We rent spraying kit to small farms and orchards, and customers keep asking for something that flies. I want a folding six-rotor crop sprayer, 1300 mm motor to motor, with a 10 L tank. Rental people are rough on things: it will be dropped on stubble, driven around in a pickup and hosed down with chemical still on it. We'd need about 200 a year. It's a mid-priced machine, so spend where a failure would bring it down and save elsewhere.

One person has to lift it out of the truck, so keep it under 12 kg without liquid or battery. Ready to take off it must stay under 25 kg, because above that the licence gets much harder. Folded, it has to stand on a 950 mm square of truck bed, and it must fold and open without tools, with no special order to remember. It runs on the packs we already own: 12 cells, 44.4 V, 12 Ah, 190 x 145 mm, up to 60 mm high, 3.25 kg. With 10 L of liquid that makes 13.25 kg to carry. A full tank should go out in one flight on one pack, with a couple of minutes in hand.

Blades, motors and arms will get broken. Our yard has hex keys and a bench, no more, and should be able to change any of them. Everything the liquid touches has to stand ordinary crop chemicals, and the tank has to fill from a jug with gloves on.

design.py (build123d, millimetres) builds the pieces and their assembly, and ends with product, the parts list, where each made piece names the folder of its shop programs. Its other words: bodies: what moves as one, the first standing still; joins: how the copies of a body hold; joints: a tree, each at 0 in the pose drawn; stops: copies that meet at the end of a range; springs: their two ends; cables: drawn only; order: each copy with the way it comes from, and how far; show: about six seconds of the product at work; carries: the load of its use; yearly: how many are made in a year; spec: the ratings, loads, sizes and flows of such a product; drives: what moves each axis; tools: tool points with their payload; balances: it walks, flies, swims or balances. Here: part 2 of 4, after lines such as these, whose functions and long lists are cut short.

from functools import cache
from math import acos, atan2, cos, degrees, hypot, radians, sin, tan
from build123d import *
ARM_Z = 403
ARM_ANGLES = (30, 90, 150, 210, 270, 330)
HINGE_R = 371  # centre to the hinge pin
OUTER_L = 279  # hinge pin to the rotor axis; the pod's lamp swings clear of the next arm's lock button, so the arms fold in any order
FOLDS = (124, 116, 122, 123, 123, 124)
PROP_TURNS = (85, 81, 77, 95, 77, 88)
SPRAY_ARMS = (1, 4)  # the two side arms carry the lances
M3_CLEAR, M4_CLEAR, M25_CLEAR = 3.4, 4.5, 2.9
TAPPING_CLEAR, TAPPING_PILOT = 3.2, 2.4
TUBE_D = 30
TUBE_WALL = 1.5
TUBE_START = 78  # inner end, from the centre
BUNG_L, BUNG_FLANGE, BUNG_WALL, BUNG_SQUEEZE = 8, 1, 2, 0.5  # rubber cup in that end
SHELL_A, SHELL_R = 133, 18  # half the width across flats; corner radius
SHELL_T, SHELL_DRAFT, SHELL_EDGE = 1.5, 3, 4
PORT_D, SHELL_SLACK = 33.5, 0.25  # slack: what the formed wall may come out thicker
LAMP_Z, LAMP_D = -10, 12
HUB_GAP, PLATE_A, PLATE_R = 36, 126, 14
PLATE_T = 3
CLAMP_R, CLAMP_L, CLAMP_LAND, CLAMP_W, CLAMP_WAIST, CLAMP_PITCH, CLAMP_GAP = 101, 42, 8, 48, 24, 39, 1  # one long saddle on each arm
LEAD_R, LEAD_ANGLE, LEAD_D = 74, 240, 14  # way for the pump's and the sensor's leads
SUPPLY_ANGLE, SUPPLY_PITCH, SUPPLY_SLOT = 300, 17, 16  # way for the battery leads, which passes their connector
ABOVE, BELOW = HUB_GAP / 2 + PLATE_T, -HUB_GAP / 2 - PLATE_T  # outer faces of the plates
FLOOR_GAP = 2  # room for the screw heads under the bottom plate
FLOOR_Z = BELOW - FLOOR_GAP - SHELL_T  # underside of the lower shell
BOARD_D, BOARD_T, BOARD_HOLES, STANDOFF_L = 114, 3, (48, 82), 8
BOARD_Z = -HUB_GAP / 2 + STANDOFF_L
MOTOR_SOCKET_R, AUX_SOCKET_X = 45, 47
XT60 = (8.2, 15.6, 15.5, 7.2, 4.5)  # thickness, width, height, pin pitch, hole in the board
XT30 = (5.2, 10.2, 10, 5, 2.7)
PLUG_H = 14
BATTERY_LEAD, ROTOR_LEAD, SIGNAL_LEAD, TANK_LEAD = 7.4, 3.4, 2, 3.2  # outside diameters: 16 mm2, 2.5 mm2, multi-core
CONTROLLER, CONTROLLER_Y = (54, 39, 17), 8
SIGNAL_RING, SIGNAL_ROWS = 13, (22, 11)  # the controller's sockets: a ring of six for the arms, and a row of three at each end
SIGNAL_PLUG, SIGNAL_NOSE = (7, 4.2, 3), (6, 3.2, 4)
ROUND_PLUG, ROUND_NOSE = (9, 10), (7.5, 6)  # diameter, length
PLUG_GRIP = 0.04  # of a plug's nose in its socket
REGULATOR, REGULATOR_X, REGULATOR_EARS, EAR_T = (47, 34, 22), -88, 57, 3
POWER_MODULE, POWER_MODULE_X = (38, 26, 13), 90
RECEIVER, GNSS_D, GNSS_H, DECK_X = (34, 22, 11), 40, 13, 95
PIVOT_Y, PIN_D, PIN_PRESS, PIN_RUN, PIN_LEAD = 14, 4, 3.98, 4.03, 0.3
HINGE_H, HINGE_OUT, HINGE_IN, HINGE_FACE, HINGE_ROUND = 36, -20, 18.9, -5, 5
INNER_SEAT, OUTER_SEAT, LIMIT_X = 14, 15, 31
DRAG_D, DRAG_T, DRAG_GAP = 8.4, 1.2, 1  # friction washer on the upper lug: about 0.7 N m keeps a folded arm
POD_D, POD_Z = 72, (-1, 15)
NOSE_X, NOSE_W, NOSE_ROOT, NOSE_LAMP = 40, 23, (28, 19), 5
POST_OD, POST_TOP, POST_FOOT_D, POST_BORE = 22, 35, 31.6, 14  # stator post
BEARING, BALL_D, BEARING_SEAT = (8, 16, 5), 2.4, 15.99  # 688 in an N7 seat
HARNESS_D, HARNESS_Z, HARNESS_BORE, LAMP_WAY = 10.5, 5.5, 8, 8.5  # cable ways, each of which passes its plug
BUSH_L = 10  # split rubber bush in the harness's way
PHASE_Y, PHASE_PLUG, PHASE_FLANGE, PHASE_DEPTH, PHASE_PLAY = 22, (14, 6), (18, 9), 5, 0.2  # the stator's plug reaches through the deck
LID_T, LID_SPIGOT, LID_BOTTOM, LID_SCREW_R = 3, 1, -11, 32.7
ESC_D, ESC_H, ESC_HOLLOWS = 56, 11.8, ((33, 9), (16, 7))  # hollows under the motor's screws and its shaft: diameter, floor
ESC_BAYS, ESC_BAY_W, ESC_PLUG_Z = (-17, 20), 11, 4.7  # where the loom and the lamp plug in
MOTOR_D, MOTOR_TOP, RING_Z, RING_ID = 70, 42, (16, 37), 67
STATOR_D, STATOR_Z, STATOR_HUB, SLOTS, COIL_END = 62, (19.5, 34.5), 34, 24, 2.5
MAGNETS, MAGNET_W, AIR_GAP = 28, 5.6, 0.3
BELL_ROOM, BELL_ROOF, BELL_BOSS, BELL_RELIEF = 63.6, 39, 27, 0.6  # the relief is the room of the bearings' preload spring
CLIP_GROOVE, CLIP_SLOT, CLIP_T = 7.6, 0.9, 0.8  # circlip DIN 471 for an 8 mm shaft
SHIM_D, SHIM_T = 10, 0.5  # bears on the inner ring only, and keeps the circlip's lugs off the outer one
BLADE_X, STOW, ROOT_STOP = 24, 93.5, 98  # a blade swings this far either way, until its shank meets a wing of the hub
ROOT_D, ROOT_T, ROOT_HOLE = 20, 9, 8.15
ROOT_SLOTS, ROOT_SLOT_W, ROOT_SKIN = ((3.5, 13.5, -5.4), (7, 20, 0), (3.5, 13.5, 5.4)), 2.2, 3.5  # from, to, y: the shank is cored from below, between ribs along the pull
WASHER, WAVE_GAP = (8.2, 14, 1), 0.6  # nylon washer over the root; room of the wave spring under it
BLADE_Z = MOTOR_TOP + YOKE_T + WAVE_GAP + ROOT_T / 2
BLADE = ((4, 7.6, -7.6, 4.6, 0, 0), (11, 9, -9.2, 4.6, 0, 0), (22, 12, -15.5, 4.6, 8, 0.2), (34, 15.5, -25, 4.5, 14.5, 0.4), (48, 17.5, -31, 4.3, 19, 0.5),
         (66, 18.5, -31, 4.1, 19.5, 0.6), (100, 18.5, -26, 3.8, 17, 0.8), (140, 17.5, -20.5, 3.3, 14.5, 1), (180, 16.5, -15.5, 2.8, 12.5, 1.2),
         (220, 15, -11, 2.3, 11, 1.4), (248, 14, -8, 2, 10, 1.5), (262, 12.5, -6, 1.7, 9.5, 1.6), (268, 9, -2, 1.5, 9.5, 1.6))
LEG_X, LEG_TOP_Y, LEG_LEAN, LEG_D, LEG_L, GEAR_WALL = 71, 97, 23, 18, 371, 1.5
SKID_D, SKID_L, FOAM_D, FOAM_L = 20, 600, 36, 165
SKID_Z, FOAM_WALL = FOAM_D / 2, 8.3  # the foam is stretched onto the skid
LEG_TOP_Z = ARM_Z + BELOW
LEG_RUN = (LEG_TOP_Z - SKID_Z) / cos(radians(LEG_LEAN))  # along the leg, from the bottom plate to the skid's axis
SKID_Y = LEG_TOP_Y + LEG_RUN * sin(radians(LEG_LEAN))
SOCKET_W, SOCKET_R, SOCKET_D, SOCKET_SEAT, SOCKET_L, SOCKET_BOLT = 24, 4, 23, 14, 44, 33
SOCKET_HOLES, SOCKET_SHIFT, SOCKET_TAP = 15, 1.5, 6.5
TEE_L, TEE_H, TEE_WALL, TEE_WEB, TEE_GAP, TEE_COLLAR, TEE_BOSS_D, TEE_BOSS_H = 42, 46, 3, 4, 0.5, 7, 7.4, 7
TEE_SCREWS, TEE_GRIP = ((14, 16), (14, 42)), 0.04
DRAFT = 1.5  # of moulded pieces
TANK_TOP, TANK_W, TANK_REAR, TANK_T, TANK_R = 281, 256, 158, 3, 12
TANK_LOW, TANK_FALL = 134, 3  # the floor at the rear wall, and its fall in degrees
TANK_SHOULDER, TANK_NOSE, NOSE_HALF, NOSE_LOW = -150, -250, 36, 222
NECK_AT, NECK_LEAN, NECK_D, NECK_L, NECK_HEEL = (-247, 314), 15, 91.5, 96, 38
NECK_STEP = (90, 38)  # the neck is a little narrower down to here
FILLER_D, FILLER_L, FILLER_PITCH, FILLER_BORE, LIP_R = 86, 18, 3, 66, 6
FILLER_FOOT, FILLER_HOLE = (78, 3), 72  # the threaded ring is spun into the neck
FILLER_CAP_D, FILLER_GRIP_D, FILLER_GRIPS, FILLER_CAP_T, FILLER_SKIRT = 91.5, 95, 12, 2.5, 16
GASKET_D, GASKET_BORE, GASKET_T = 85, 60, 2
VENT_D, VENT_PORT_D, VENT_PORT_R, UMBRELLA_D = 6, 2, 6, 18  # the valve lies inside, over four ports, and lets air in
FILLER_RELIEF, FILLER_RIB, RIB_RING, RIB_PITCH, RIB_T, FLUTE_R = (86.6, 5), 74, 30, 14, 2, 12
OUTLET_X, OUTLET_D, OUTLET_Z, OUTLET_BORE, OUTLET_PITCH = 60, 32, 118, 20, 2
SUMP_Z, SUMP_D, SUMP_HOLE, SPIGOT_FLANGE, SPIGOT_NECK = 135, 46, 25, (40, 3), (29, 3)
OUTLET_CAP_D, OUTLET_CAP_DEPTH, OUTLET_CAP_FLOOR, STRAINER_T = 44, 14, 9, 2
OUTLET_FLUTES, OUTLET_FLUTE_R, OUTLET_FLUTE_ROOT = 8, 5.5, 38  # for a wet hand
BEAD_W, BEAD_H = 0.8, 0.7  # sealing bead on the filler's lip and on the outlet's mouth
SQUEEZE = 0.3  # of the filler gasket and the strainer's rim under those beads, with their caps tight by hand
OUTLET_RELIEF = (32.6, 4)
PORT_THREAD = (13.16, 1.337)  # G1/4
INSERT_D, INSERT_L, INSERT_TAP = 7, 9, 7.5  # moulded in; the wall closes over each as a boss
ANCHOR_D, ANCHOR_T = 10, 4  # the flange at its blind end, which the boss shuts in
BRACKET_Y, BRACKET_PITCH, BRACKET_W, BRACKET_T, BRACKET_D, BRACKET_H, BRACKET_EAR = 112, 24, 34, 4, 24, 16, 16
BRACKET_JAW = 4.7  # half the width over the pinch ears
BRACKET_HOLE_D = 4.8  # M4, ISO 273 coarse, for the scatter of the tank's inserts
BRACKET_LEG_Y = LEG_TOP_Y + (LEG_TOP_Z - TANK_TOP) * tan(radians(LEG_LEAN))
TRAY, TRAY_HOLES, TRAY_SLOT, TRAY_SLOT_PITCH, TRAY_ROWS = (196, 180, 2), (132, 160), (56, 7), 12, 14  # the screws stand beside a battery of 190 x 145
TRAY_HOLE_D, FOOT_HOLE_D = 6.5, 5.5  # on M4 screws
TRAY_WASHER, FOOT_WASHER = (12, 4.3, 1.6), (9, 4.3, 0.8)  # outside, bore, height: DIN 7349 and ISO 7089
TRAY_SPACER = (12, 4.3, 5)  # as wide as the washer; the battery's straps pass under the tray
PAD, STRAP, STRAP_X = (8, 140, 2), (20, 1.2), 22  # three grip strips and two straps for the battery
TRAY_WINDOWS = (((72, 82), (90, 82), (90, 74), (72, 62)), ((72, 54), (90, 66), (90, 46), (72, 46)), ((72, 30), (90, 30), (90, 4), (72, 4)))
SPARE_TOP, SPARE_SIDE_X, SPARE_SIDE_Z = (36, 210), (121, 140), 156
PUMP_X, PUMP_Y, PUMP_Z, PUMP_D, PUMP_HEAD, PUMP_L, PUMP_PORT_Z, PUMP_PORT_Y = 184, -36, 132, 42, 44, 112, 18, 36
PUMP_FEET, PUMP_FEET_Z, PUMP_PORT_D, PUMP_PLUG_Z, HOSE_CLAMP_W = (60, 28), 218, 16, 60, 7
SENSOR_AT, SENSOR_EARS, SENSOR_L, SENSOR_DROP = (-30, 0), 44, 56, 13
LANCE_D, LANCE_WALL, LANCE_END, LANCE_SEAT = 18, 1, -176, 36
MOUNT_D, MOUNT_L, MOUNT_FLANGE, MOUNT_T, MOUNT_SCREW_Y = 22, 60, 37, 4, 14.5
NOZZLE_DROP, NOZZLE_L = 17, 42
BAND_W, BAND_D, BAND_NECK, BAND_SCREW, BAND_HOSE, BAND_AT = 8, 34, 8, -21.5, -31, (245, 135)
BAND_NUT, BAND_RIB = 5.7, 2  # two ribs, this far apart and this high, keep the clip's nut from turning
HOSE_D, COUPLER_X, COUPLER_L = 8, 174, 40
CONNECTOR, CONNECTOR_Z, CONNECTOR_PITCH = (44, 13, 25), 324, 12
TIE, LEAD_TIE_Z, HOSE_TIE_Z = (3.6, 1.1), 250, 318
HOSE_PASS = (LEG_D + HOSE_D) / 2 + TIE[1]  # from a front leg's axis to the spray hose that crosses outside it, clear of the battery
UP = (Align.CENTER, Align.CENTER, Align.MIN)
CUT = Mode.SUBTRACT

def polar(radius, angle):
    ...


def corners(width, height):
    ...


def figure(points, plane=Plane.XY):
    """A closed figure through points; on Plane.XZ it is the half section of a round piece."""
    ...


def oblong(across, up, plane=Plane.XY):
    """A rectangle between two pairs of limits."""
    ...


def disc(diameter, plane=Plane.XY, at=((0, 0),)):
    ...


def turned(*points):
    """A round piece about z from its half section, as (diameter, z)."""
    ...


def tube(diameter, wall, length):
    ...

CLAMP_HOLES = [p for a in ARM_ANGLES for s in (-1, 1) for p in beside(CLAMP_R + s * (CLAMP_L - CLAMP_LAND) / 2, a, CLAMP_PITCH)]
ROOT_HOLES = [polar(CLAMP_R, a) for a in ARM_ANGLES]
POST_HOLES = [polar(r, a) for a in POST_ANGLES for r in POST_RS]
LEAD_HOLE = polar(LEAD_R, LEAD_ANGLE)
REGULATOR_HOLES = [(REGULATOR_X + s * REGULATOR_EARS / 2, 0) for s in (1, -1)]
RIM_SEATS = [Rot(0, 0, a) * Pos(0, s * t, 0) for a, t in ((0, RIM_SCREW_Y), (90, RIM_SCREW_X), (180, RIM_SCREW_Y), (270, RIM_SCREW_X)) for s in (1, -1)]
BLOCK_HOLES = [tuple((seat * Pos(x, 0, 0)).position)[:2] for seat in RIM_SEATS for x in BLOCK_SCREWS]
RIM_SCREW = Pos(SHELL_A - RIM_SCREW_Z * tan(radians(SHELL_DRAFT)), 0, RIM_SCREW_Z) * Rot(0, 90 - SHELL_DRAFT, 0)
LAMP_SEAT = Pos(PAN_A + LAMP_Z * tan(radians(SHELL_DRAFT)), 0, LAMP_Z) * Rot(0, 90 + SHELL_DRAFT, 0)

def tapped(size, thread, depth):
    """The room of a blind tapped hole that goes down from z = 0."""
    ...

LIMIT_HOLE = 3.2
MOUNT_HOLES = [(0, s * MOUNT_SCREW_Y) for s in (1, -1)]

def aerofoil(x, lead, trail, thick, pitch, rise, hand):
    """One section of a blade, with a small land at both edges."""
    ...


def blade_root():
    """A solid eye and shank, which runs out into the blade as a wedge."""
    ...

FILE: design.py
def root_coring():
    with BuildPart() as slots:
        with BuildSketch(Plane.XY.offset(-ROOT_T / 2)):
            for start, end, y in ROOT_SLOTS:
                with Locations(((start + end) / 2, y)):
                    SlotOverall(end - start, ROOT_SLOT_W)
        extrude(amount=ROOT_T - ROOT_SKIN, taper=DRAFT)
    return slots.part


def blade(hand):
    """A blade along x from its bolt; hand 1 turns anticlockwise seen from above."""
    with BuildPart() as piece:
        loft([aerofoil(*row, hand) for row in BLADE])
        add(blade_root())
        Cylinder(ROOT_HOLE / 2, ROOT_T, mode=CUT)
        add(root_coring(), mode=CUT)
    return piece.part


def make_blade_ccw():
    return blade(1)


def make_blade_cw():
    return blade(-1)


# ---------------------------------------------------------------- Landing gear

SOCKET_FACE = Rot(-LEG_LEAN, 0, 0)  # the face that lies on the hub, against the leg's axis
SOCKET_TAPS = [(x, y + SOCKET_SHIFT) for x, y in corners(SOCKET_HOLES, SOCKET_HOLES)]


def make_leg_socket():
    """The leg's axis is z, and the leg enters from below."""
    with BuildPart() as socket:
        with BuildSketch(Plane.XY.offset(-SOCKET_SEAT)):
            RectangleRounded(SOCKET_W, SOCKET_W, SOCKET_R)
        extrude(amount=2 * SOCKET_SEAT)
        split(bisect_by=Plane(SOCKET_FACE), keep=Keep.BOTTOM)
        add(turned((LEG_D + 0.1, -SOCKET_SEAT), (SOCKET_D, -SOCKET_SEAT), (SOCKET_D, -SOCKET_L), (LEG_D + 1.1, -SOCKET_L), (LEG_D + 0.1, 0.5 - SOCKET_L)))
        extrude(disc(LIMIT_HOLE, Plane.YZ, [(0, -SOCKET_BOLT)]), SOCKET_W, both=True, mode=CUT)
        with Locations(*[SOCKET_FACE * Pos(x, y, 0) for x, y in SOCKET_TAPS]):
            add(tapped(3, SOCKET_TAP, SOCKET_TAP + 1.5), mode=CUT)
    return socket.part


LEG_BOLT = LEG_L - (SOCKET_BOLT - SOCKET_SEAT)


def make_leg():
    with BuildPart() as leg:
        add(tube(LEG_D, GEAR_WALL, LEG_L))
        extrude(disc(LIMIT_HOLE, Plane.YZ, [(0, LEG_BOLT)]), LEG_D, both=True, mode=CUT)
    return leg.part


def make_skid():
    return tube(SKID_D, GEAR_WALL, SKID_L)


def make_skid_sleeve():
    return tube(FOAM_D, FOAM_WALL, FOAM_L)


def tee_seats():
    with BuildPart() as seats:
        extrude(disc(SKID_D - TEE_GRIP, Plane.YZ), TEE_L, both=True)
        extrude(disc(LEG_D - TEE_GRIP, Plane.XZ), -2 * TEE_H)
    return seats.part


def make_tee_half():
    """Half of a tee: the skid lies along x and the leg along y. Two like halves screw into each other."""
    skid, leg, base = SKID_D / 2 + TEE_WALL, LEG_D / 2 + TEE_WALL, Plane.XY.offset(TEE_GAP / 2)
    web = [(-TEE_L / 2, 0), (TEE_L / 2, 0), (TEE_L / 2, skid), (leg + 1, TEE_H - TEE_COLLAR), (-leg - 1, TEE_H - TEE_COLLAR), (-TEE_L / 2, skid)]
    with BuildPart() as tee:
        extrude(disc(2 * skid, Plane.YZ), TEE_L / 2, both=True)
        extrude(disc(2 * leg, Plane.XZ), -TEE_H)
        extrude(disc(2 * leg + 2.4, Plane.XZ.offset(-TEE_H)), TEE_COLLAR)
        extrude(figure(web, base), TEE_WEB, dir=(0, 0, 1), taper=DRAFT)
        extrude(disc(TEE_BOSS_D, base, [(s * x, y) for x, y in TEE_SCREWS for s in (1, -1)]), TEE_BOSS_H - TEE_GAP / 2, taper=DRAFT)
        extrude(oblong((-TEE_L / 2, TEE_L / 2), (-skid - 2, TEE_H), base), 2 * skid, taper=DRAFT, mode=Mode.INTERSECT)
        add(tee_seats(), mode=CUT)
        extrude(disc(TAPPING_CLEAR, at=TEE_SCREWS), skid + 2, mode=CUT)
        extrude(disc(TAPPING_PILOT, at=[(-x, y) for x, y in TEE_SCREWS]), skid + 2, mode=CUT)
        extrude(disc(6, Plane.XY.offset(TEE_BOSS_H), TEE_SCREWS), skid, taper=-DRAFT, mode=CUT)
    return tee.part


# ---------------------------------------------------------------- Tank and spray line

NECK = Pos(NECK_AT[0], 0, NECK_AT[1]) * Rot(0, -NECK_LEAN, 0)  # z = 0 is the filler ring's lip


def floor_z(x):
    return TANK_LOW + (TANK_REAR - x) * tan(radians(TANK_FALL))


SENSOR = Pos(*SENSOR_AT, floor_z(SENSOR_AT[0])) * Rot(0, TANK_FALL, 0) * Rot(180, 0, 0)  # z points down, out of the floor
BRACKET_SCREWS = [Pos(x + s * BRACKET_PITCH / 2, y, TANK_TOP) for x, y in corners(2 * LEG_X, 2 * BRACKET_Y) for s in (1, -1)]
TRAY_SCREWS = [Pos(x, y, TANK_TOP) for x, y in corners(*TRAY_HOLES)]
PUMP_SCREWS = [Pos(TANK_REAR, PUMP_Y + y, PUMP_FEET_Z + z) * Rot(0, 90, 0) for y, z in corners(*PUMP_FEET)]
SENSOR_SCREWS = [SENSOR * Pos(0, s * SENSOR_EARS / 2, 0) for s in (1, -1)]
SPARE_INSERTS = [Pos(x, y, TANK_TOP) for x, y in corners(*SPARE_TOP)] + [Pos(x, s * TANK_W / 2, SPARE_SIDE_Z) * Rot(-s * 90, 0, 0) for x in SPARE_SIDE_X for s in (1, -1)]
INSERTS = BRACKET_SCREWS + TRAY_SCREWS + PUMP_SCREWS + SENSOR_SCREWS + SPARE_INSERTS  # z points out of the tank


def filler_neck(inset):
    narrow, step = NECK_STEP
    with BuildPart() as neck:
        add(turned((0, inset - NECK_L), (NECK_D - 2 * inset, inset - NECK_L), (NECK_D - 2 * inset, -step - 2), (narrow - 2 * inset, -step), (narrow - 2 * inset, -FILLER_L - inset), (0, -FILLER_L - inset)))
        fillet(neck.edges().filter_by(GeomType.CIRCLE).sort_by(Axis.Z)[-1], LIP_R - inset)
        fillet(neck.edges().filter_by(GeomType.CIRCLE).sort_by(Axis.Z)[0], NECK_HEEL - inset)
    return neck.part


def tank_body(inset=0):
    """The tank as a solid, inset from its outside."""
    plan = [(TANK_REAR, TANK_W / 2), (TANK_SHOULDER, TANK_W / 2), (TANK_NOSE, NOSE_HALF)]
    side = [(TANK_REAR + 20, floor_z(TANK_REAR + 20)), (TANK_REAR + 20, TANK_TOP), (TANK_NOSE - 20, TANK_TOP), (TANK_NOSE - 20, NOSE_LOW), (TANK_SHOULDER + 25, floor_z(TANK_SHOULDER + 25))]
    with BuildSketch() as top_view:
        add(figure(plan + [(x, -y) for x, y in plan[::-1]]))
        if inset:
            offset(amount=-inset, kind=Kind.INTERSECTION)
    with BuildSketch(Plane.XZ) as side_view:
        add(figure(side))
        if inset:
            offset(amount=-inset, kind=Kind.INTERSECTION)
    with BuildPart() as body:
        extrude(top_view.sketch, TANK_TOP + 1, dir=(0, 0, 1))
        extrude(side_view.sketch, TANK_W, both=True, mode=Mode.INTERSECT)
        fillet(body.edges(), TANK_R - inset)
        with Locations(NECK):
            add(filler_neck(inset))
        with Locations((OUTLET_X, 0, SUMP_Z + inset)):
            Cone(SUMP_D / 2 - inset / 4, SUMP_D / 2 + 20 - inset / 4, 10, align=UP)
    return body.part


def insert_room():
    """An insert's outside; its mouth is at z = 0."""
    return turned((0, 0), (INSERT_D, 0), (INSERT_D, ANCHOR_T - INSERT_L), (ANCHOR_D, ANCHOR_T - INSERT_L), (ANCHOR_D, -INSERT_L), (0, -INSERT_L))


def tank_moulding():
    """The shut tank as it leaves the mould, with a blind boss round each insert."""
    with BuildPart() as boss:
        extrude(disc(ANCHOR_D + 2 * TANK_T, Plane.XY.offset(-TANK_T / 2)), -INSERT_L - TANK_T / 2)
        fillet(boss.edges().group_by(Axis.Z)[0], TANK_T)
    room = insert_room()
    with BuildPart() as tank:
        add(tank_body())
        add(tank_body(TANK_T), mode=CUT)
        with Locations(*INSERTS):
            add(boss.part)
            add(room, mode=CUT)
    return tank.part


def make_tank():
    with BuildPart() as tank:
        add(tank_moulding())
        with Locations(NECK * Pos(0, 0, -FILLER_L)):
            Cylinder(FILLER_HOLE / 2, 4 * TANK_T, mode=CUT)
        with Locations((OUTLET_X, 0, SUMP_Z)):
            Cylinder(SUMP_HOLE / 2, 4 * TANK_T, mode=CUT)
    return tank.part


def beaded_end(bore, diameter, edge):
    """A threaded end with a narrow sealing bead round its bore, as (diameter, z); z = 0 is the top of the bead."""
    return [(bore + 2 * BEAD_W, 0), (bore + 2 * BEAD_W + 2 * BEAD_H, -BEAD_H), (diameter - 2 * edge, -BEAD_H), (diameter, -BEAD_H - edge)]


FILLER_LIP, OUTLET_LIP = beaded_end(FILLER_BORE, FILLER_D, 1.5), beaded_end(OUTLET_BORE, OUTLET_D, 1)


def make_filler_ring():
    """z = 0 is the lip; the pilot stands in the neck's opening."""
    foot, run, pilot = FILLER_FOOT[0], FILLER_FOOT[1] - FILLER_L, -FILLER_L - TANK_T
    return turned((FILLER_BORE, 0), *FILLER_LIP, (FILLER_D, run), (foot, run), (foot, -FILLER_L), (FILLER_HOLE, -FILLER_L), (FILLER_HOLE, pilot), (FILLER_BORE, pilot))


SPIGOT_L = SUMP_Z - OUTLET_Z
SPIGOT_THREAD = SPIGOT_L - SPIGOT_FLANGE[1] - SPIGOT_NECK[1]


def make_outlet_spigot():
    """z = 0 is the mouth; the flange is spun onto the sump."""
    flange, neck, under = SPIGOT_FLANGE[0], SPIGOT_NECK[0], SPIGOT_L - SPIGOT_FLANGE[1]
    return turned((OUTLET_BORE, 0), *[(d, -z) for d, z in OUTLET_LIP], (OUTLET_D, SPIGOT_THREAD), (neck, SPIGOT_THREAD), (neck, under), (flange, under), (flange, SPIGOT_L),
                  (SUMP_HOLE, SPIGOT_L), (SUMP_HOLE, SPIGOT_L + TANK_T), (OUTLET_BORE, SPIGOT_L + TANK_T))


VENT_PORTS = [polar(VENT_PORT_R, a) for a in (0, 90, 180, 270)]
FILLER_DEPTH = FILLER_SKIRT + GASKET_T


def make_filler_cap():
    """z = 0 is the face that presses the gasket."""
    top, (relief, wide) = FILLER_CAP_T, FILLER_RELIEF
    with BuildPart() as cap:
        with BuildSketch():
            Circle(FILLER_GRIP_D / 2)
            with PolarLocations(FILLER_CAP_D / 2 + FLUTE_R + 0.2, FILLER_GRIPS):
                Circle(FLUTE_R, mode=CUT)
        extrude(amount=-FILLER_DEPTH)
        add(turned((0, top), (FILLER_CAP_D - 2, top), (FILLER_CAP_D, top - 1), (FILLER_CAP_D, -FILLER_DEPTH), (0, -FILLER_DEPTH)))
        with BuildSketch(Plane.XY.offset(top)):
            with GridLocations(0, RIB_PITCH, 1, 2):
                Rectangle(FILLER_RIB, RIB_T)
            with GridLocations(RIB_PITCH, 0, 2, 1):
                Rectangle(RIB_T, FILLER_RIB)
            Circle(RIB_RING / 2)
            Circle(RIB_RING / 2 - RIB_T, mode=CUT)
        extrude(amount=RIB_T)
        add(turned((0, 0), (relief, 0), (relief, -wide), (FILLER_D, -wide), (FILLER_D, -FILLER_DEPTH), (0, -FILLER_DEPTH)), mode=CUT)
        Cylinder(VENT_D / 2, 4 * top, mode=CUT)
        extrude(disc(VENT_PORT_D, at=VENT_PORTS), top, mode=CUT)
    return cap.part


def make_filler_gasket():
    return tube(GASKET_D, (GASKET_D - GASKET_BORE) / 2, GASKET_T)


def make_outlet_cap():
    """z = 0 is the floor that presses the strainer's rim; the G1/4 port takes the elbow."""
    low, top, port = -OUTLET_CAP_FLOOR, OUTLET_CAP_DEPTH, PORT_THREAD[0]
    with BuildPart() as cap:
        add(turned((port, low), (OUTLET_CAP_D - 2, low), (OUTLET_CAP_D, low + 1), (OUTLET_CAP_D, top), (OUTLET_D, top), (OUTLET_D, OUTLET_RELIEF[1]), OUTLET_RELIEF, (OUTLET_RELIEF[0], 0), (port, 0)))
        with BuildSketch(Plane.XY.offset(low)):
            with PolarLocations(OUTLET_FLUTE_ROOT / 2 + OUTLET_FLUTE_R, OUTLET_FLUTES):
                Circle(OUTLET_FLUTE_R)
        extrude(amount=top - low, mode=CUT)
    return cap.part


BRACKET_HOLES = [(s * BRACKET_PITCH / 2, BRACKET_Y - BRACKET_LEG_Y) for s in (1, -1)]
BRACKET_PINCH = Pos(0, BRACKET_EAR, 5) * Rot(0, 90, 0)


def bracket_moulding():
    """A slit ring round a leg, on a flat foot that the tank hangs from. The leg's axis is z, and +y points outward."""
    foot = Plane(SOCKET_FACE)
    reach = (BRACKET_LEG_Y - BRACKET_Y + 6) * cos(radians(LEG_LEAN))
    below = Plane.XY.offset(-10)
    with BuildPart() as bracket:
        with BuildSketch(below):
            with Locations((0, -reach / 2)):
                RectangleRounded(BRACKET_W + 1, reach + 2, 4)
        extrude(amount=36, taper=DRAFT)
        split(bisect_by=foot.offset(BRACKET_T), keep=Keep.BOTTOM)
        extrude(disc(BRACKET_D + 1, below), BRACKET_H + 10, taper=DRAFT)
        extrude(oblong((-5, 5), (0, BRACKET_EAR + 5), below), BRACKET_H + 6, taper=DRAFT)
        split(bisect_by=foot, keep=Keep.TOP)
        extrude(disc(LEG_D - 1.5, below), 2 * BRACKET_H, taper=-1, mode=CUT)
        extrude(oblong((-0.7, 0.7), (0, BRACKET_D), below), 2 * BRACKET_H, taper=-0.6, mode=CUT)
    return bracket.part


def make_tank_bracket():
    with BuildPart() as bracket:
        add(bracket_moulding())
        Cylinder(LEG_D / 2, 4 * BRACKET_H, mode=CUT)
        extrude(disc(M3_CLEAR, Plane(BRACKET_PINCH)), 2 * BRACKET_JAW, both=True, mode=CUT)
        extrude(disc(BRACKET_HOLE_D, Plane(SOCKET_FACE), BRACKET_HOLES), BRACKET_T, mode=CUT)
    return bracket.part


def make_tray():
    """Perforated plate that the battery is strapped to."""
    length, width, thick = TRAY
    with BuildSketch() as windows:
        for sx, sy in corners(2, 2):
            for window in TRAY_WINDOWS:
                add(figure([(sx * x, sy * y) for x, y in window]))
        fillet(windows.vertices(), 2)
    with BuildPart() as tray:
        with BuildSketch():
            RectangleRounded(length, width, 4)
            with GridLocations(TRAY_SLOT[0] + 8, TRAY_SLOT_PITCH, 2, TRAY_ROWS):
                SlotOverall(*TRAY_SLOT, mode=CUT)
            add(windows.sketch, mode=CUT)
            with Locations(*corners(*TRAY_HOLES)):
                Circle(TRAY_HOLE_D / 2, mode=CUT)
        extrude(amount=thick)
    return tray.part


def make_lance_mount():
    """z = 0 lies on the pod's lid."""
    bore = LANCE_D + 0.1
    with BuildPart() as mount:
        add(turned((0, 0), (MOUNT_FLANGE, 0), (MOUNT_FLANGE, -MOUNT_T), (MOUNT_D, -MOUNT_T), (MOUNT_D, 2 - MOUNT_L), (MOUNT_D - 1.6, -MOUNT_L), (bore, -MOUNT_L),
                   (bore, -LANCE_SEAT), (LANCE_D - 2, -LANCE_SEAT), (LANCE_D - 2, -MOUNT_T), (0, -MOUNT_T)))
        extrude(disc(M3_CLEAR, at=MOUNT_HOLES), -MOUNT_T, mode=CUT)
    return mount.part


LANCE_L = LID_BOTTOM - LANCE_SEAT - LANCE_END


def make_lance_tube():
    return tube(LANCE_D, LANCE_WALL, LANCE_L)


def clip_moulding():
    """A band round the arm with an eye for the hose; the arm's axis is z, and -y points down."""
    with BuildPart() as clip:
        with BuildSketch():
            Circle(BAND_D / 2)
            add(oblong((-BAND_NECK / 2, BAND_NECK / 2), (BAND_HOSE, 0)))
            with Locations((0, BAND_HOSE)):
                Circle(HOSE_D / 2 + 2.2)
        extrude(amount=BAND_W / 2, both=True, taper=1)
        for low, high in ((BAND_HOSE, BAND_SCREW - BAND_NUT / 2), (BAND_SCREW + BAND_NUT / 2, -TUBE_D / 2)):
            extrude(oblong((-BAND_NECK / 2 - BAND_RIB, 0), (low, high)), BAND_W / 2, both=True, taper=1)
        Cylinder(TUBE_D / 2, BAND_W, mode=CUT)
        with Locations((0, BAND_HOSE)):
            Cylinder(HOSE_D / 2 + 0.1, BAND_W, mode=CUT)
        extrude(oblong((-0.6, 0.6), (BAND_HOSE, 0)), BAND_W / 2, both=True, taper=-1, mode=CUT)
    return clip.part


def make_hose_clip():
    with BuildPart() as clip:
        add(clip_moulding())
        extrude(disc(M3_CLEAR, Plane.YZ, [(BAND_SCREW, 0)]), BAND_NECK, both=True, mode=CUT)
    return clip.part


# ---------------------------------------------------------------- Bought pieces


def keyed(screw_body, across, top, depth):
    """A screw with its hexagon socket."""
    with BuildPart() as screw:
        add(screw_body)
        with BuildSketch(Plane.XY.offset(top)):
            RegularPolygon(across / 2, 6, major_radius=False)
        extrude(amount=-depth, mode=CUT)
    return screw.part


@cache
def make_button_screw(size, length):
    """ISO 7380."""
    head, high, key = {3: (5.7, 1.65, 2), 4: (7.6, 2.2, 2.5)}[size]
    body = turned((0, -length), (size - 0.7, -length), (size, 0.35 - length), (size, 0), (head, 0), (head, 0.15 * high), (0.8 * head, 0.65 * high), (1.25 * key, high), (0, high))
    return keyed(body, key, high, 0.6 * high)


@cache
def make_cap_screw(size, length):
    """ISO 4762."""
    head, key = {2.5: (4.5, 2), 3: (5.5, 2.5)}[size]
    body = turned((0, -length), (size - 0.7, -length), (size, 0.35 - length), (size, 0), (head, 0), (head, 0.9 * size), (head - 0.5, size), (0, size))
    return keyed(body, key, size, 0.55 * size)


@cache
def make_tapping_screw(length):
    """Pan head, 2.9."""
    with BuildPart() as screw:
        add(turned((0, -length), (0.6, -length), (2.9, 2.3 - length), (2.9, 0), (5.5, 0), (5.5, 1.4), (3.6, 2.4), (0, 2.4)))
        with BuildSketch(Plane.XY.offset(2.4)):
            Rectangle(3, 0.7)
            Rectangle(0.7, 3)
        extrude(amount=-1.3, mode=CUT)
    return screw.part


def hexagon_nut(across, high, crown=0):
    """An M3 nut or standoff."""
    with BuildPart() as nut:
        with BuildSketch():
            RegularPolygon(across / 2, 6, major_radius=False)
        extrude(amount=high)
        if crown:
            Cylinder(across / 2 - 0.2, high + crown, align=UP)
        Cylinder(1.5, high + crown, align=UP, mode=CUT)
    return nut.part


def make_lock_nut():
    return hexagon_nut(5.5, 2.4, 1.6)


def make_standoff():
    return hexagon_nut(5.5, STANDOFF_L)


def make_dowel():
    return turned((0, 0), (PIN_D - 0.6, 0), (PIN_D, 0.6), (PIN_D, HINGE_H - 0.3), (PIN_D - 0.6, HINGE_H), (0, HINGE_H))


def make_drag_washer():
    return tube(DRAG_D, (DRAG_D - PIN_D - 0.6) / 2, DRAG_T)


def make_shim():
    return tube(SHIM_D, (SHIM_D - BEARING[0] - 0.05) / 2, SHIM_T)


def make_preload_spring():
    return tube(SHIM_D + 0.4, 1.1, BELL_RELIEF)


def ball_track(grow=0):
    """The row of balls, as one ring."""
    with BuildPart() as track:
        with Locations((0, 0, BEARING[2] / 2)):
            Torus((BEARING[0] + BEARING[1]) / 4, BALL_D / 2 + grow)
    return track.part


def make_bearing_inner():
    with BuildPart() as ring:
        add(tube(10.6, (10.6 - BEARING[0]) / 2, BEARING[2]))
        add(ball_track(0.02), mode=CUT)
    return ring.part


def make_bearing_outer():
    with BuildPart() as ring:
        add(tube(BEARING[1], (BEARING[1] - 11) / 2, BEARING[2]))
        add(ball_track())
    return ring.part


def make_circlip():
    inner = CLIP_GROOVE / 2
    with BuildPart() as ring:
        with BuildSketch():
            with Locations((0, 0.3)):
                Circle(inner + 1.2)
            with Locations((-2.1, -0.6 * inner), (2.1, -0.6 * inner)):
                Rectangle(2.4, inner + 3.2, align=(Align.CENTER, Align.MAX))
            Circle(inner + 3.2, mode=Mode.INTERSECT)
            Circle(inner, mode=CUT)
            Rectangle(1.8, inner + 6, align=(Align.CENTER, Align.MAX), mode=CUT)
            with Locations((-2.1, -5.4), (2.1, -5.4)):
                Circle(0.6, mode=CUT)
        extrude(amount=CLIP_T)
    return ring.part


def make_blade_washer():
    return tube(WASHER[1], (WASHER[1] - WASHER[0]) / 2, WASHER[2])


def make_wave_spring():
    return tube(WASHER[1], (WASHER[1] - WASHER[0]) / 2, WAVE_GAP)


def plain_ring(outside, bore, high):
    return tube(outside, (outside - bore) / 2, high)


def make_tray_spacer():
    return plain_ring(*TRAY_SPACER)


def make_tray_washer():
    return plain_ring(*TRAY_WASHER)


def make_foot_washer():
    return plain_ring(*FOOT_WASHER)


def make_harness_bush():
    """Its flange lies on z = 0, at the bottom of the pod's tube seat."""
    return turned((HARNESS_BORE, 1.5), (HARNESS_D + 3, 1.5), (HARNESS_D + 3, 0), (HARNESS_D + 0.2, 0), (HARNESS_D + 0.2, -BUSH_L), (HARNESS_BORE, -BUSH_L))


def make_root_bung():
    """Shuts the tube round the three leads of its loom, and is slit to each; its flange lies on z = 0."""
    grip = TUBE_D - 2 * TUBE_WALL + 2 * BUNG_SQUEEZE
    with BuildPart() as bung:
        add(turned((0, -BUNG_FLANGE), (TUBE_D - 1, -BUNG_FLANGE), (TUBE_D - 1, 0), (grip, 0), (grip, BUNG_L - 1), (grip - 2, BUNG_L), (grip - 2 * BUNG_WALL, BUNG_L),
                   (grip - 2 * BUNG_WALL, BUNG_WALL), (0, BUNG_WALL)))
        extrude(disc(ROTOR_LEAD, at=[(s * XT60[3] / 2, 0) for s in (1, -1)]), BUNG_L, both=True, mode=CUT)
        extrude(disc(SIGNAL_LEAD), BUNG_L, both=True, mode=CUT)
    return bung.part


def make_stator():
    """Laminated core with a coil on each tooth."""
    hub, tip, high = STATOR_HUB / 2, STATOR_D / 2, STATOR_Z[1] - STATOR_Z[0]
    with BuildPart() as stator:
        with BuildSketch(Plane.XY.offset(STATOR_Z[0])):
            Circle(tip)
            with PolarLocations(0, SLOTS, 180 / SLOTS):
                add(figure([(hub + 0.6, -0.3), (tip - 1.5, -0.4), (tip + 1, -1.1), (tip + 1, 1.1), (tip - 1.5, 0.4), (hub + 0.6, 0.3)]), mode=CUT)
            Circle(POST_OD / 2 + 0.02, mode=CUT)
        extrude(amount=high)
        with BuildSketch(Plane.XY.offset(STATOR_Z[0] - COIL_END)):
            with PolarLocations(0, SLOTS):
                add(figure([(hub - 1, -1.6), (tip - 2, -3.1), (tip - 2, 3.1), (hub - 1, 1.6)]))
        extrude(amount=high + 2 * COIL_END)
    return stator.part


def make_magnet_ring():
    """Steel yoke with its magnets bonded in."""
    with BuildPart() as ring:
        with Locations((0, 0, RING_Z[0])):
            add(tube(MOTOR_D, (MOTOR_D - RING_ID) / 2, RING_Z[1] - RING_Z[0]))
        with BuildSketch(Plane.XY.offset(STATOR_Z[0])):
            with PolarLocations(STATOR_D / 2 + AIR_GAP, MAGNETS):
                Rectangle(2.5, MAGNET_W, align=(Align.MIN, Align.CENTER))
        extrude(amount=STATOR_Z[1] - STATOR_Z[0])
    return ring.part


def module(length, width, high, corner=3):
    """A cased or potted electronic unit, standing on z = 0."""
    with BuildPart() as case:
        with BuildSketch():
            RectangleRounded(length, width, corner)
        extrude(amount=high)
        chamfer(case.edges().group_by(Axis.Z)[-1], 0.8)
    return case.part


def signal_nose(less=0):
    """The keyed nose of a signal plug, or a little smaller the room of its socket; it goes down from z = 0."""
    wide, thick = ((size - less) / 2 for size in SIGNAL_NOSE[:2])
    with BuildPart() as nose:
        extrude(figure([(-wide, -thick), (wide, -thick), (wide, thick - 1), (wide - 1, thick), (1 - wide, thick), (-wide, thick - 1)]), -SIGNAL_NOSE[2])
    return nose.part


def round_nose(less=0):
    """The same for a round plug, which a flat keys."""
    diameter, length = ROUND_NOSE[0] - less, ROUND_NOSE[1]
    with BuildPart() as nose:
        extrude(disc(diameter), -length)
        extrude(oblong((diameter / 2 - 0.8, diameter), (-diameter, diameter)), -length, mode=CUT)
    return nose.part


def make_signal_plug():
    with BuildPart() as piece:
        add(module(*SIGNAL_PLUG, 1))
        add(signal_nose())
    return piece.part


def make_round_plug():
    diameter, length = ROUND_PLUG
    with BuildPart() as piece:
        add(turned((0, 0), (diameter, 0), (diameter, length - 0.5), (diameter - 1, length), (0, length)))
        add(round_nose())
    return piece.part


ESC_TOP, COIL_Z = POD_Z[0] + ESC_H, STATOR_Z[0] - COIL_END

LOOM_SOCKET = Pos(ESC_BAYS[0], 0, ESC_PLUG_Z) * Rot(0, -90, 0)
LAMP_SOCKET = Pos(ESC_BAYS[1], 0, HARNESS_Z) * Rot(0, 90, 0) * Rot(0, 0, 90)


def make_phase_plug():
    """Hangs under the coils. Its flange shuts the slot in the deck, and the controller plugs onto it as the lid goes on."""
    with BuildPart() as piece:
        with BuildSketch(Plane.XY.offset(COIL_Z)):
            SlotOverall(*PHASE_FLANGE)
        extrude(amount=POD_Z[1] - COIL_Z)
        with BuildSketch(Plane.XY.offset(COIL_Z)):
            SlotOverall(*PHASE_PLUG)
        extrude(amount=ESC_TOP - PHASE_DEPTH - COIL_Z)
        chamfer(piece.edges().group_by(Axis.Z)[0], 0.8)
    return piece.part


def make_esc():
    """A round potted controller that fills the pod, with its capacitors in the outer ring and a socket for the loom, the lamp and the stator."""
    with BuildPart() as esc:
        add(turned((0, POD_Z[0]), (ESC_D, POD_Z[0]), (ESC_D, ESC_TOP - 0.8), (ESC_D - 1.6, ESC_TOP), (0, ESC_TOP)))
        for diameter, floor in ESC_HOLLOWS:
            extrude(disc(diameter, Plane.XY.offset(floor)), ESC_H, mode=CUT)
        for bay in ((-ESC_D, ESC_BAYS[0]), (ESC_BAYS[1], ESC_D)):
            extrude(oblong(bay, (-ESC_BAY_W / 2, ESC_BAY_W / 2)), 2 * ESC_H, both=True, mode=CUT)
        with BuildSketch(Plane.XY.offset(ESC_TOP)):
            with Locations((0, PHASE_Y)):
                SlotOverall(PHASE_PLUG[0] - PLUG_GRIP, PHASE_PLUG[1] - PLUG_GRIP)
        extrude(amount=-PHASE_DEPTH - 0.3, mode=CUT)
        for place, nose in ((LOOM_SOCKET, round_nose), (LAMP_SOCKET, signal_nose)):
            with Locations(place):
                add(nose(PLUG_GRIP), mode=CUT)
    return esc.part


def make_nose_lamp():
    with BuildPart() as lamp:
        extrude(figure([(0, -NOSE_W / 2), (NOSE_LAMP, 3 - NOSE_W / 2), (NOSE_LAMP, NOSE_W / 2 - 3), (0, NOSE_W / 2)], Plane.XY.offset(POD_Z[0])), POD_Z[1] - POD_Z[0])
        chamfer(lamp.edges().group_by(Axis.X)[-1].filter_by(Axis.Y), 1.5)
    return lamp.part


SIGNAL_SOCKETS = [Pos(x, y, CONTROLLER[2]) * Rot(0, 0, angle + 90) for (x, y), angle in
                  [(polar(SIGNAL_RING, a), a) for a in ARM_ANGLES] + [((s * SIGNAL_ROWS[0], row * SIGNAL_ROWS[1]), 90 - s * 90) for s in (1, -1) for row in (-1, 0, 1)]]


def make_flight_controller():
    with BuildPart() as case:
        add(module(*CONTROLLER))
        with Locations(*SIGNAL_SOCKETS):
            add(signal_nose(PLUG_GRIP), mode=CUT)
    return case.part


def make_power_module():
    return module(*POWER_MODULE)


def make_receiver():
    return module(*RECEIVER)


def make_gnss():
    return turned((0, 0), (GNSS_D, 0), (GNSS_D, GNSS_H - 4), (GNSS_D - 8, GNSS_H), (0, GNSS_H))


def make_regulator():
    with BuildPart() as case:
        add(module(*REGULATOR, 1.5))
        with BuildSketch():
            SlotOverall(REGULATOR_EARS + 8, 11)
            with Locations((REGULATOR_EARS / 2, 0), (-REGULATOR_EARS / 2, 0)):
                Circle(M3_CLEAR / 2, mode=CUT)
        extrude(amount=EAR_T)
    return case.part


def make_status_lamp():
    """Its lens stands in the shell's hole, and its flange lies inside."""
    return turned((0, 1), (LAMP_D - 4, 0.8), (LAMP_D - 0.1, 0), (LAMP_D - 0.1, -SHELL_T), (LAMP_D + 3, -SHELL_T), (LAMP_D + 3, -9), (0, -9))


def socket(size):
    """An upright board socket; its nose enters the plug."""
    thick, wide, high, pitch, hole = size
    with BuildPart() as piece:
        Box(thick, wide, high / 2, align=UP)
        extrude(disc(hole - 0.25, at=[(0, pitch / 2), (0, -pitch / 2)]), -2 * BOARD_T)
        Box(thick - 2 + PLUG_GRIP, wide - 2 + PLUG_GRIP, high, align=UP)
    return piece.part


def plug(size):
    thick, wide, high = size[:3]
    with BuildPart() as piece:
        add(module(thick, wide, PLUG_H, 1.2))
        Box(thick - 2, wide - 2, high / 2, align=UP, mode=CUT)
    return piece.part


def make_motor_socket():
    return socket(XT60)


def make_motor_plug():
    return plug(XT60)


def make_aux_socket():
    return socket(XT30)


def make_aux_plug():
    return plug(XT30)


def make_battery_plug():
    """Its open mouth looks along +x; z = 0 lies on the leg."""
    length, thick, wide = CONNECTOR
    with BuildPart() as piece:
        add(module(length, wide, thick, 1.5))
        extrude(oblong((2 - wide / 2, wide / 2 - 2), (2, thick - 2), Plane.YZ.offset(length / 2)), -11, mode=CUT)
        extrude(disc(8, Plane.YZ.offset(length / 2 - 11), [(s * CONNECTOR_PITCH / 2, thick / 2) for s in (1, -1)]), 9)
    return piece.part


def make_cable_tie():
    """Crossed round the battery plug and its leg."""
    wide, thick = TIE
    leg = Plane((0, 0, -thick - LEG_D / 2), z_dir=(0, 1, 0))
    with BuildPart() as tie:
        extrude(oblong((-CONNECTOR[2] / 2 - thick, CONNECTOR[2] / 2 + thick), (-thick, CONNECTOR[1] + thick), Plane.YZ), wide / 2, both=True)
        extrude(disc(LEG_D + 1.8 * thick, leg), wide / 2, both=True)
        extrude(oblong((-CONNECTOR[2] / 2, CONNECTOR[2] / 2), (0, CONNECTOR[1]), Plane.YZ), wide, both=True, mode=CUT)
        extrude(disc(LEG_D - 0.02, leg), wide, both=True, mode=CUT)
    return tie.part


TIED_LEADS = [polar((LEG_D + TANK_LEAD) / 2, a) for a in (-9, 9)]


def make_lead_tie():
    """Round a leg, whose axis is z, and the two leads that run down it."""
    wide, thick = TIE
    with BuildSketch() as bundle:
        make_hull(disc(LEG_D - 0.02).edges() + disc(3 * TANK_LEAD, at=[(LEG_D / 2 - 0.8, 0)]).edges())
    with BuildPart() as tie:
        with BuildSketch():
            add(bundle.sketch)
            offset(amount=thick)
            with Locations((-LEG_D / 2 - 2, 0)):
                Rectangle(4, 5)
            add(bundle.sketch, mode=CUT)
        extrude(amount=wide / 2, both=True)
    return tie.part


def make_hose_tie():
    """Crossed round a leg, whose axis is z, and the hose that passes outside it along x."""
    wide, thick = TIE
    with BuildPart() as tie:
        extrude(disc(LEG_D + 1.8 * thick), wide / 2, both=True)
        extrude(disc(HOSE_D + 2 * thick, Plane.YZ, [(HOSE_PASS, 0)]), wide / 2, both=True)
        extrude(disc(LEG_D - 0.02), wide, both=True, mode=CUT)
        extrude(disc(HOSE_D + 0.1, Plane.YZ, [(HOSE_PASS, 0)]), wide, both=True, mode=CUT)
    return tie.part


def grommet(pitch, across, holes, lead):
    """Grips the lower shell and the bottom plate, and is slit to each of its two holes."""
    grip, lip = PLATE_T + FLOOR_GAP + SHELL_T, 1.5
    with BuildPart() as piece:
        for z, high, wide in ((-lip, lip, across + 2 * lip), (0, grip, across + 0.2), (grip, lip, across + 2 * lip)):
            with BuildSketch(Plane.XY.offset(z)):
                SlotCenterToCenter(pitch, wide) if pitch else Circle(wide / 2)
            extrude(amount=high)
        extrude(disc(lead, at=[(s * holes / 2, 0) for s in (1, -1)]), 2 * grip, both=True, mode=CUT)
    return piece.part


def make_grommet():
    return grommet(0, LEAD_D, 2 * TANK_LEAD, TANK_LEAD)


def make_supply_grommet():
    return grommet(SUPPLY_PITCH, SUPPLY_SLOT, SUPPLY_PITCH, BATTERY_LEAD)


def make_grip_strip():
    with BuildPart() as strip:
        Box(*PAD, align=UP)
    return strip.part


def make_strap():
    (wide, thick), half = STRAP, (TRAY_ROWS - 1) * TRAY_SLOT_PITCH / 2 - TRAY_SLOT[1] / 2
    with BuildPart() as strap:
        with BuildSketch(Plane.YZ):
            with Locations((0, TRAY[2] / 2)):
                RectangleRounded(2 * (half + thick), TRAY[2] + 2 * thick, thick)
                Rectangle(2 * half, TRAY[2], mode=CUT)
        extrude(amount=wide / 2, both=True)
    return strap.part


def make_skid_plug():
    bore = SKID_D - 2 * GEAR_WALL + 0.5
    return turned((0, 5), (SKID_D - 3, 5), (SKID_D, 3.5), (SKID_D, 0), (bore, 0), (bore, -11), (bore - 1.5, -12), (bore - 4, -12), (bore - 4, 2), (0, 2))


def make_insert():
    """Closed at the wet end."""
    with BuildPart() as insert:
        add(insert_room())
        extrude(disc(4), -INSERT_TAP, mode=CUT)
    return insert.part


def make_vent():
    """A solid stem with its barb outside; the umbrella's rim lies on the cap's inside, at z = 0."""
    stem, top = VENT_D + 0.3, FILLER_CAP_T
    return turned((0, top + 3), (VENT_D - 1.5, top + 3), (VENT_D + 2, top), (stem, top), (stem, 0), (VENT_D + 2, 0), (VENT_D + 2, -0.9), (UMBRELLA_D - 3, -0.6), (UMBRELLA_D - 1, 0), (UMBRELLA_D, 0),
                  (UMBRELLA_D - 2.5, -1.1), (VENT_D + 2, -1.8), (0, -2))


def make_strainer():
    """A slotted thimble on a rubber rim."""
    d = OUTLET_BORE - 2
    with BuildPart() as strainer:
        add(turned((d - 2, 0), (OUTLET_D - 3, 0), (OUTLET_D - 3, STRAINER_T), (d, STRAINER_T), (d, 30), (0, 30), (0, 29), (d - 2, 29)))
        with BuildSketch(Plane.XY.offset(8)):
            with PolarLocations(d / 2, 8):
                Rectangle(4, 3)
        extrude(amount=18, mode=CUT)
    return strainer.part


ELBOW_DROP, ELBOW_REACH = 16, 30


def make_outlet_elbow():
    """G1/4 stud up; the 12 mm hose enters from -y."""
    with BuildPart() as elbow:
        add(turned((0, 8), (PORT_THREAD[0], 8), (PORT_THREAD[0], 0), (19, 0), (19, -ELBOW_DROP - 10), (0, -ELBOW_DROP - 10)))
        extrude(disc(18.6, Plane.XZ, [(0, -ELBOW_DROP)]), ELBOW_REACH)
        extrude(disc(9, Plane.XY.offset(8)), -ELBOW_DROP - 12.5, mode=CUT)
        extrude(disc(8.6, Plane.XZ, [(0, -ELBOW_DROP)]), ELBOW_REACH, mode=CUT)
    return elbow.part


PUMP_SOCKET = Pos(0, PUMP_D / 2 + 7, PUMP_PLUG_Z) * Rot(-90, 0, 0)
SENSOR_SOCKET = Rot(0, 0, 45) * Pos(19, 0, SENSOR_DROP + 2) * Rot(0, 90, 0)


def round_socket():
    """The boss of a round plug's socket; its mouth is at z = 0."""
    with BuildPart() as boss:
        extrude(disc(ROUND_PLUG[0] + 2), -ROUND_NOSE[1] - 3)
    return boss.part


def make_hose_clamp():
    """Worm-drive band on the pump's inlet, about z."""
    with BuildPart() as clamp:
        extrude(disc(PUMP_PORT_D + 1.4), HOSE_CLAMP_W)
        extrude(disc(6.5, Plane.XZ, [(PUMP_PORT_D / 2 + 3.2, HOSE_CLAMP_W / 2)]), 7, both=True)
        extrude(disc(PUMP_PORT_D - 0.04), HOSE_CLAMP_W, mode=CUT)
    return clamp.part


def make_pump_case():
    """Head below and motor above, on a foot that lies on the tank's rear wall."""
    foot, mid = TANK_REAR - PUMP_X, PUMP_FEET_Z - PUMP_Z
    with BuildPart() as pump:
        add(module(PUMP_HEAD, PUMP_HEAD, 40, 7))
        add(turned((0, 38), (PUMP_D + 1, 38), (PUMP_D + 1, 48), (PUMP_D, 48), (PUMP_D, PUMP_L - 3), (PUMP_D - 6, PUMP_L), (0, PUMP_L)))
        extrude(disc(7, at=corners(PUMP_HEAD - 4, PUMP_HEAD - 4)), 30)
        extrude(disc(22), -8)
        extrude(disc(9, Plane.XY.offset(44), corners(PUMP_HEAD - 9, PUMP_HEAD - 9)), 4)
        with Locations(*[(x, y, 48) for x, y in corners(PUMP_HEAD - 9, PUMP_HEAD - 9)], *[Pos(x, y, 0) * Rot(180, 0, 0) for x, y in corners(PUMP_HEAD - 4, PUMP_HEAD - 4)]):
            add(make_button_screw(3, 3))
        with Locations(PUMP_SOCKET):
            add(round_socket())
            add(round_nose(PLUG_GRIP), mode=CUT)
        extrude(disc(PUMP_PORT_D, Plane.XZ, [(0, PUMP_PORT_Z)]), PUMP_PORT_Y, both=True)
        extrude(oblong((-PUMP_FEET[0] / 2 - 6, PUMP_FEET[0] / 2 + 6), (mid - 20, mid + 20), Plane.YZ.offset(foot)), EAR_T)
        extrude(oblong((-12, 12), (mid - 18, mid + 16), Plane.YZ.offset(foot)), 12)
        extrude(disc(FOOT_HOLE_D, Plane.YZ.offset(foot), [(y, mid + z) for y, z in corners(*PUMP_FEET)]), EAR_T, mode=CUT)
        extrude(disc(8, Plane.XZ, [(0, PUMP_PORT_Z)]), PUMP_PORT_Y, both=True, mode=CUT)
        add(turned((0, 28), (18, 28), (18, 40), (5.1, 40), (5.1, 52), (27, 52), (27, PUMP_L - 14), (5.1, PUMP_L - 14), (5.1, PUMP_L), (0, PUMP_L)), mode=CUT)
    return pump.part


def make_pump_rotor():
    """Armature, shaft and the eccentric that works the diaphragm."""
    with BuildPart() as rotor:
        add(turned((0, 30), (5, 30), (5, 52.1), (26, 52.1), (26, PUMP_L - 14.1), (5, PUMP_L - 14.1), (5, PUMP_L - 4), (0, PUMP_L - 4)))
        extrude(disc(13, Plane.XY.offset(30), [(1.5, 0)]), 8)
    return rotor.part


def make_flow_sensor():
    """Turbine meter with push-in ends along x; its ears lie on z = 0."""
    with BuildPart() as sensor:
        with BuildSketch():
            SlotOverall(SENSOR_EARS + 10, 12, rotation=90)
        extrude(amount=EAR_T)
        Cylinder(16, 2 * SENSOR_DROP - 2, align=UP)
        extrude(disc(15, Plane.YZ, [(0, SENSOR_DROP)]), SENSOR_L / 2, both=True)
        with Locations(SENSOR_SOCKET):
            add(round_socket())
            add(round_nose(PLUG_GRIP), mode=CUT)
        extrude(disc(HOSE_D, Plane.YZ, [(0, SENSOR_DROP)]), SENSOR_L / 2, both=True, mode=CUT)
        extrude(disc(FOOT_HOLE_D, at=[(0, s * SENSOR_EARS / 2) for s in (1, -1)]), EAR_T, mode=CUT)
    return sensor.part


HOSE_TEE = (16, 22)  # from its stem's shoulder to the branches; half their length


def make_hose_tee():
    """Its stem plugs into the flow sensor along +x."""
    back, half = HOSE_TEE
    with BuildPart() as tee:
        extrude(disc(HOSE_D, Plane.YZ), 14)
        extrude(disc(12, Plane.YZ), -back)
        extrude(disc(14, Plane.XZ, [(-back, 0)]), half, both=True)
        extrude(disc(5.6, Plane.YZ.offset(-back)), back + 14, mode=CUT)
        extrude(disc(6, Plane.XZ, [(-back, 0)]), half, both=True, mode=CUT)
    return tee.part


def make_coupler():
    """Push-in reducer from 8 to 6 mm hose, along z."""
    half = [(6, 0), (10, 0), (10, 2), (14.5, 4), (14.5, 15), (12, 17), (10, 17), (10, 18), (14, 18), (14, COUPLER_L / 2), (6, COUPLER_L / 2)]
    return turned(*half[1:], *[(d, -z) for d, z in half[:1:-1]])


NOZZLE_INLET = (5, 16.5)


def make_nozzle_body():
    """Its spigot stands in the lance; the anti-drip valve looks along -x, and the hose comes down beside the lance."""
    bore, inlet = LANCE_D - 2 * LANCE_WALL - 0.15, Plane((0, 0, -NOZZLE_DROP), z_dir=(*NOZZLE_INLET, 0))
    reach = hypot(*NOZZLE_INLET)
    with BuildPart() as body:
        add(turned((0, 14), (bore, 14), (bore, 0), (21, 0), (21, -6), (17, -6), (17, -26), (19, -26), (19, -32), (16, -32), (16, -NOZZLE_L), (0, -NOZZLE_L)))
        valve = Plane((0, 0, -NOZZLE_DROP), z_dir=(-1, 0, 0))
        extrude(disc(19, valve), 16)
        with BuildSketch(valve.offset(14)):
            Circle(15)
            with PolarLocations(15.5, 8):
                Rectangle(4, 3)
        extrude(amount=14)
        extrude(disc(16, valve.offset(28)), 12)
        extrude(disc(9, inlet), reach)
        extrude(disc(11, Plane.XY, [NOZZLE_INLET]), -NOZZLE_DROP - 6)
        extrude(disc(4, Plane.XY, [NOZZLE_INLET]), -NOZZLE_DROP - 2.5, mode=CUT)
        extrude(disc(3.5, inlet), reach, mode=CUT)
        extrude(disc(5, Plane.XY.offset(-NOZZLE_L)), NOZZLE_L - NOZZLE_DROP + 3, mode=CUT)
    return body.part


def make_nozzle_cap():
    """Winged cap with its flat-fan tip; z = 0 lies on the body's end."""
    with BuildPart() as cap:
        add(turned((16, 9), (28, 9), (28, 0), (25, -8), (12, -9), (10, -14), (1.5, -14), (1.5, -10), (5, -8), (5, 0), (16, 0)))
        with BuildSketch(Plane.XY.offset(9)):
            with PolarLocations(11, 12):
                Rectangle(3, 2.5)
        extrude(amount=-3, mode=CUT)
        for side in (1, -1):
            extrude(figure([(side * 11, 3), (side * 22, -2), (side * 22, -8), (side * 11, -8)], Plane.YZ), 1.5, both=True)
    return cap.part


# ---------------------------------------------------------------- Where everything stands


def on_leg(leg, z):
    """The place on a leg's axis at a height above the floor."""
    return leg * Pos(0, 0, (z - LEG_TOP_Z) / cos(radians(LEG_LEAN)))


FLIP = Rot(180, 0, 0)
HUB = Pos(0, 0, ARM_Z)
ARMS = [HUB * Rot(0, 0, angle) for angle in ARM_ANGLES]
HINGES = [arm * Pos(HINGE_R, 0, 0) for arm in ARMS]
OUTERS = [hinge * Pos(0, PIVOT_Y, 0) * Rot(0, 0, fold) * Pos(0, -PIVOT_Y, 0) for hinge, fold in zip(HINGES, FOLDS)]
PODS = [outer * Pos(OUTER_L, 0, 0) for outer in OUTERS]
PROPS = [pod * Rot(0, 0, turn) for pod, turn in zip(PODS, PROP_TURNS)]
LANCES = [PODS[k] for k in SPRAY_ARMS]
BLADES = [Pos(BLADE_X, 0, BLADE_Z) * Rot(0, 0, STOW), Pos(-BLADE_X, 0, BLADE_Z) * Rot(0, 0, 180 - STOW)]
LEGS = [Pos(x, y, LEG_TOP_Z) * Rot(0, 0, 0 if y > 0 else 180) * Rot(LEG_LEAN, 0, 0) for x, y in corners(2 * LEG_X, 2 * LEG_TOP_Y)]
TEES = [leg * Pos(0, 0, -LEG_RUN) * Rot(90, 0, 0) * Rot(0, turn, 0) for leg in LEGS for turn in (0, 180)]
BRACKETS = [on_leg(leg, TANK_TOP) for leg in LEGS]
SKIDS = [Pos(0, s * SKID_Y, SKID_Z) for s in (1, -1)]
SKID_ENDS = [skid * Rot(0, s * 90, 0) * Pos(0, 0, SKID_L / 2) for skid in SKIDS for s in (1, -1)]
UPRIGHT = Plane((0, 0, 0), x_dir=(0, 1, 0), z_dir=(1, 0, 0)).location  # a piece's z along the arm, and its y up
BANDS = [place * Pos(x, 0, 0) * UPRIGHT * Rot(0, 180, 0) for k in SPRAY_ARMS for place, x in zip((ARMS[k], OUTERS[k]), BAND_AT)]
BOARD = HUB * Pos(0, 0, BOARD_Z + BOARD_T)  # its top face
MOTOR_SOCKETS = [BOARD * Rot(0, 0, angle) * Pos(MOTOR_SOCKET_R, 0, 0) for angle in ARM_ANGLES]
AUX_SOCKETS = [BOARD * Rot(0, 0, angle) * Pos(AUX_SOCKET_X, 0, 0) for angle in (0, 180)]
OUTLET = Pos(OUTLET_X, 0, OUTLET_Z - STRAINER_T + SQUEEZE)
PUMP = Pos(PUMP_X, PUMP_Y, PUMP_Z)
PLUG = on_leg(LEGS[1], CONNECTOR_Z) * Pos(0, LEG_D / 2 + TIE[1], 0) * Rot(0, 180, 0) * Rot(-90, 0, 0)
LEAD_TIE = on_leg(LEGS[3], LEAD_TIE_Z) * Rot(0, 0, 180)
FLIGHT = BOARD * Pos(0, CONTROLLER_Y, 0)
TRAY_AT = Pos(0, 0, TANK_TOP + TRAY_SPACER[2])


def each(frames, *places):
    """Every place in every frame."""
    return [frame * place for frame in frames for place in places]


def at(points, z, turn=Rot(0, 0, 0)):
    return [Pos(x, y, z) * turn for x, y in points]


PLACES = {
    "Bottom plate": [HUB * Pos(0, 0, BELOW)],
    "Top plate": [HUB * Pos(0, 0, HUB_GAP / 2)],
    "Canopy": [HUB],
    "Lower shell": [HUB],
    "End seal": each([HUB], *[Rot(0, 0, a) for a in (0, 180)]),
    "Side seal": each([HUB], *[Rot(0, 0, a) for a in (0, 60, 180, 240)]),
    "Lower clamp": each(ARMS, Pos(CLAMP_R, 0, 0) * FLIP * UPRIGHT),
    "Upper clamp": each(ARMS, Pos(CLAMP_R, 0, 0) * UPRIGHT),
    "Root limit screw": each([HUB], *at(ROOT_HOLES, BELOW, FLIP)),
    "Root bung": each(ARMS, Pos(TUBE_START, 0, 0) * UPRIGHT),
    "Post": each([HUB], *at(POST_HOLES, -HUB_GAP / 2)),
    "Rim block": each([HUB], *RIM_SEATS),
    "Collar": each(ARMS, Pos(SHELL_A + 0.1, 0, 0) * UPRIGHT),
    "Bottom screw": each([HUB], *at(CLAMP_HOLES + POST_HOLES, BELOW, FLIP)),
    "Clamp screw": each([HUB], *at(CLAMP_HOLES, ABOVE)),
    "Top screw": each([HUB], *at(POST_HOLES + BLOCK_HOLES, ABOVE)),
    "Rim screw": each([HUB], *[seat * RIM_SCREW * Pos(0, 0, SHELL_SLACK) for seat in RIM_SEATS]),
    "Grommet": [HUB * Pos(*LEAD_HOLE, FLOOR_Z)],
    "Supply grommet": [HUB * Pos(*polar(LEAD_R, SUPPLY_ANGLE), FLOOR_Z) * Rot(0, 0, SUPPLY_ANGLE + 90)],
    "Distribution board": [HUB * Pos(0, 0, BOARD_Z)],
    "Standoff": each([HUB], *at(corners(*BOARD_HOLES), -HUB_GAP / 2)),
    "Standoff screw": each([HUB], *at(corners(*BOARD_HOLES), BELOW, FLIP), *at(corners(*BOARD_HOLES), BOARD_Z + BOARD_T)),
    "Motor socket": MOTOR_SOCKETS,
    "Motor plug": each(MOTOR_SOCKETS, Pos(0, 0, XT60[2] / 2)),
    "Aux socket": AUX_SOCKETS,
    "Aux plug": each(AUX_SOCKETS, Pos(0, 0, XT30[2] / 2)),
    "Flight controller": [FLIGHT],
    "Signal plug": each([FLIGHT], *SIGNAL_SOCKETS),
    "Power module": [HUB * Pos(POWER_MODULE_X, 0, -HUB_GAP / 2)],
    "Pump regulator": [HUB * Pos(REGULATOR_X, 0, -HUB_GAP / 2)],
    "Regulator screw": each([HUB], *at(REGULATOR_HOLES, EAR_T - HUB_GAP / 2)),
    "Regulator nut": each([HUB], *at(REGULATOR_HOLES, BELOW, FLIP)),
    "Radio receiver": [HUB * Pos(DECK_X, 0, ABOVE)],
    "Satellite receiver": [HUB * Pos(-DECK_X, 0, ABOVE)],
    "Status lamp": [HUB * LAMP_SEAT],
    "Battery plug": [PLUG],
    "Cable tie": [PLUG],
    "Lead tie": [LEAD_TIE],
    "Hose tie": [on_leg(leg, HOSE_TIE_Z) for leg in LEGS[2:]],
    "Inner tube": each(ARMS, Pos(TUBE_START, 0, 0)),
    "Outer tube": each(OUTERS, Pos(OUTER_SEAT, 0, 0)),
    "Inner hinge": HINGES,
    "Outer hinge": OUTERS,
    "Pivot pin": each(OUTERS, Pos(0, PIVOT_Y, -HINGE_H / 2)),
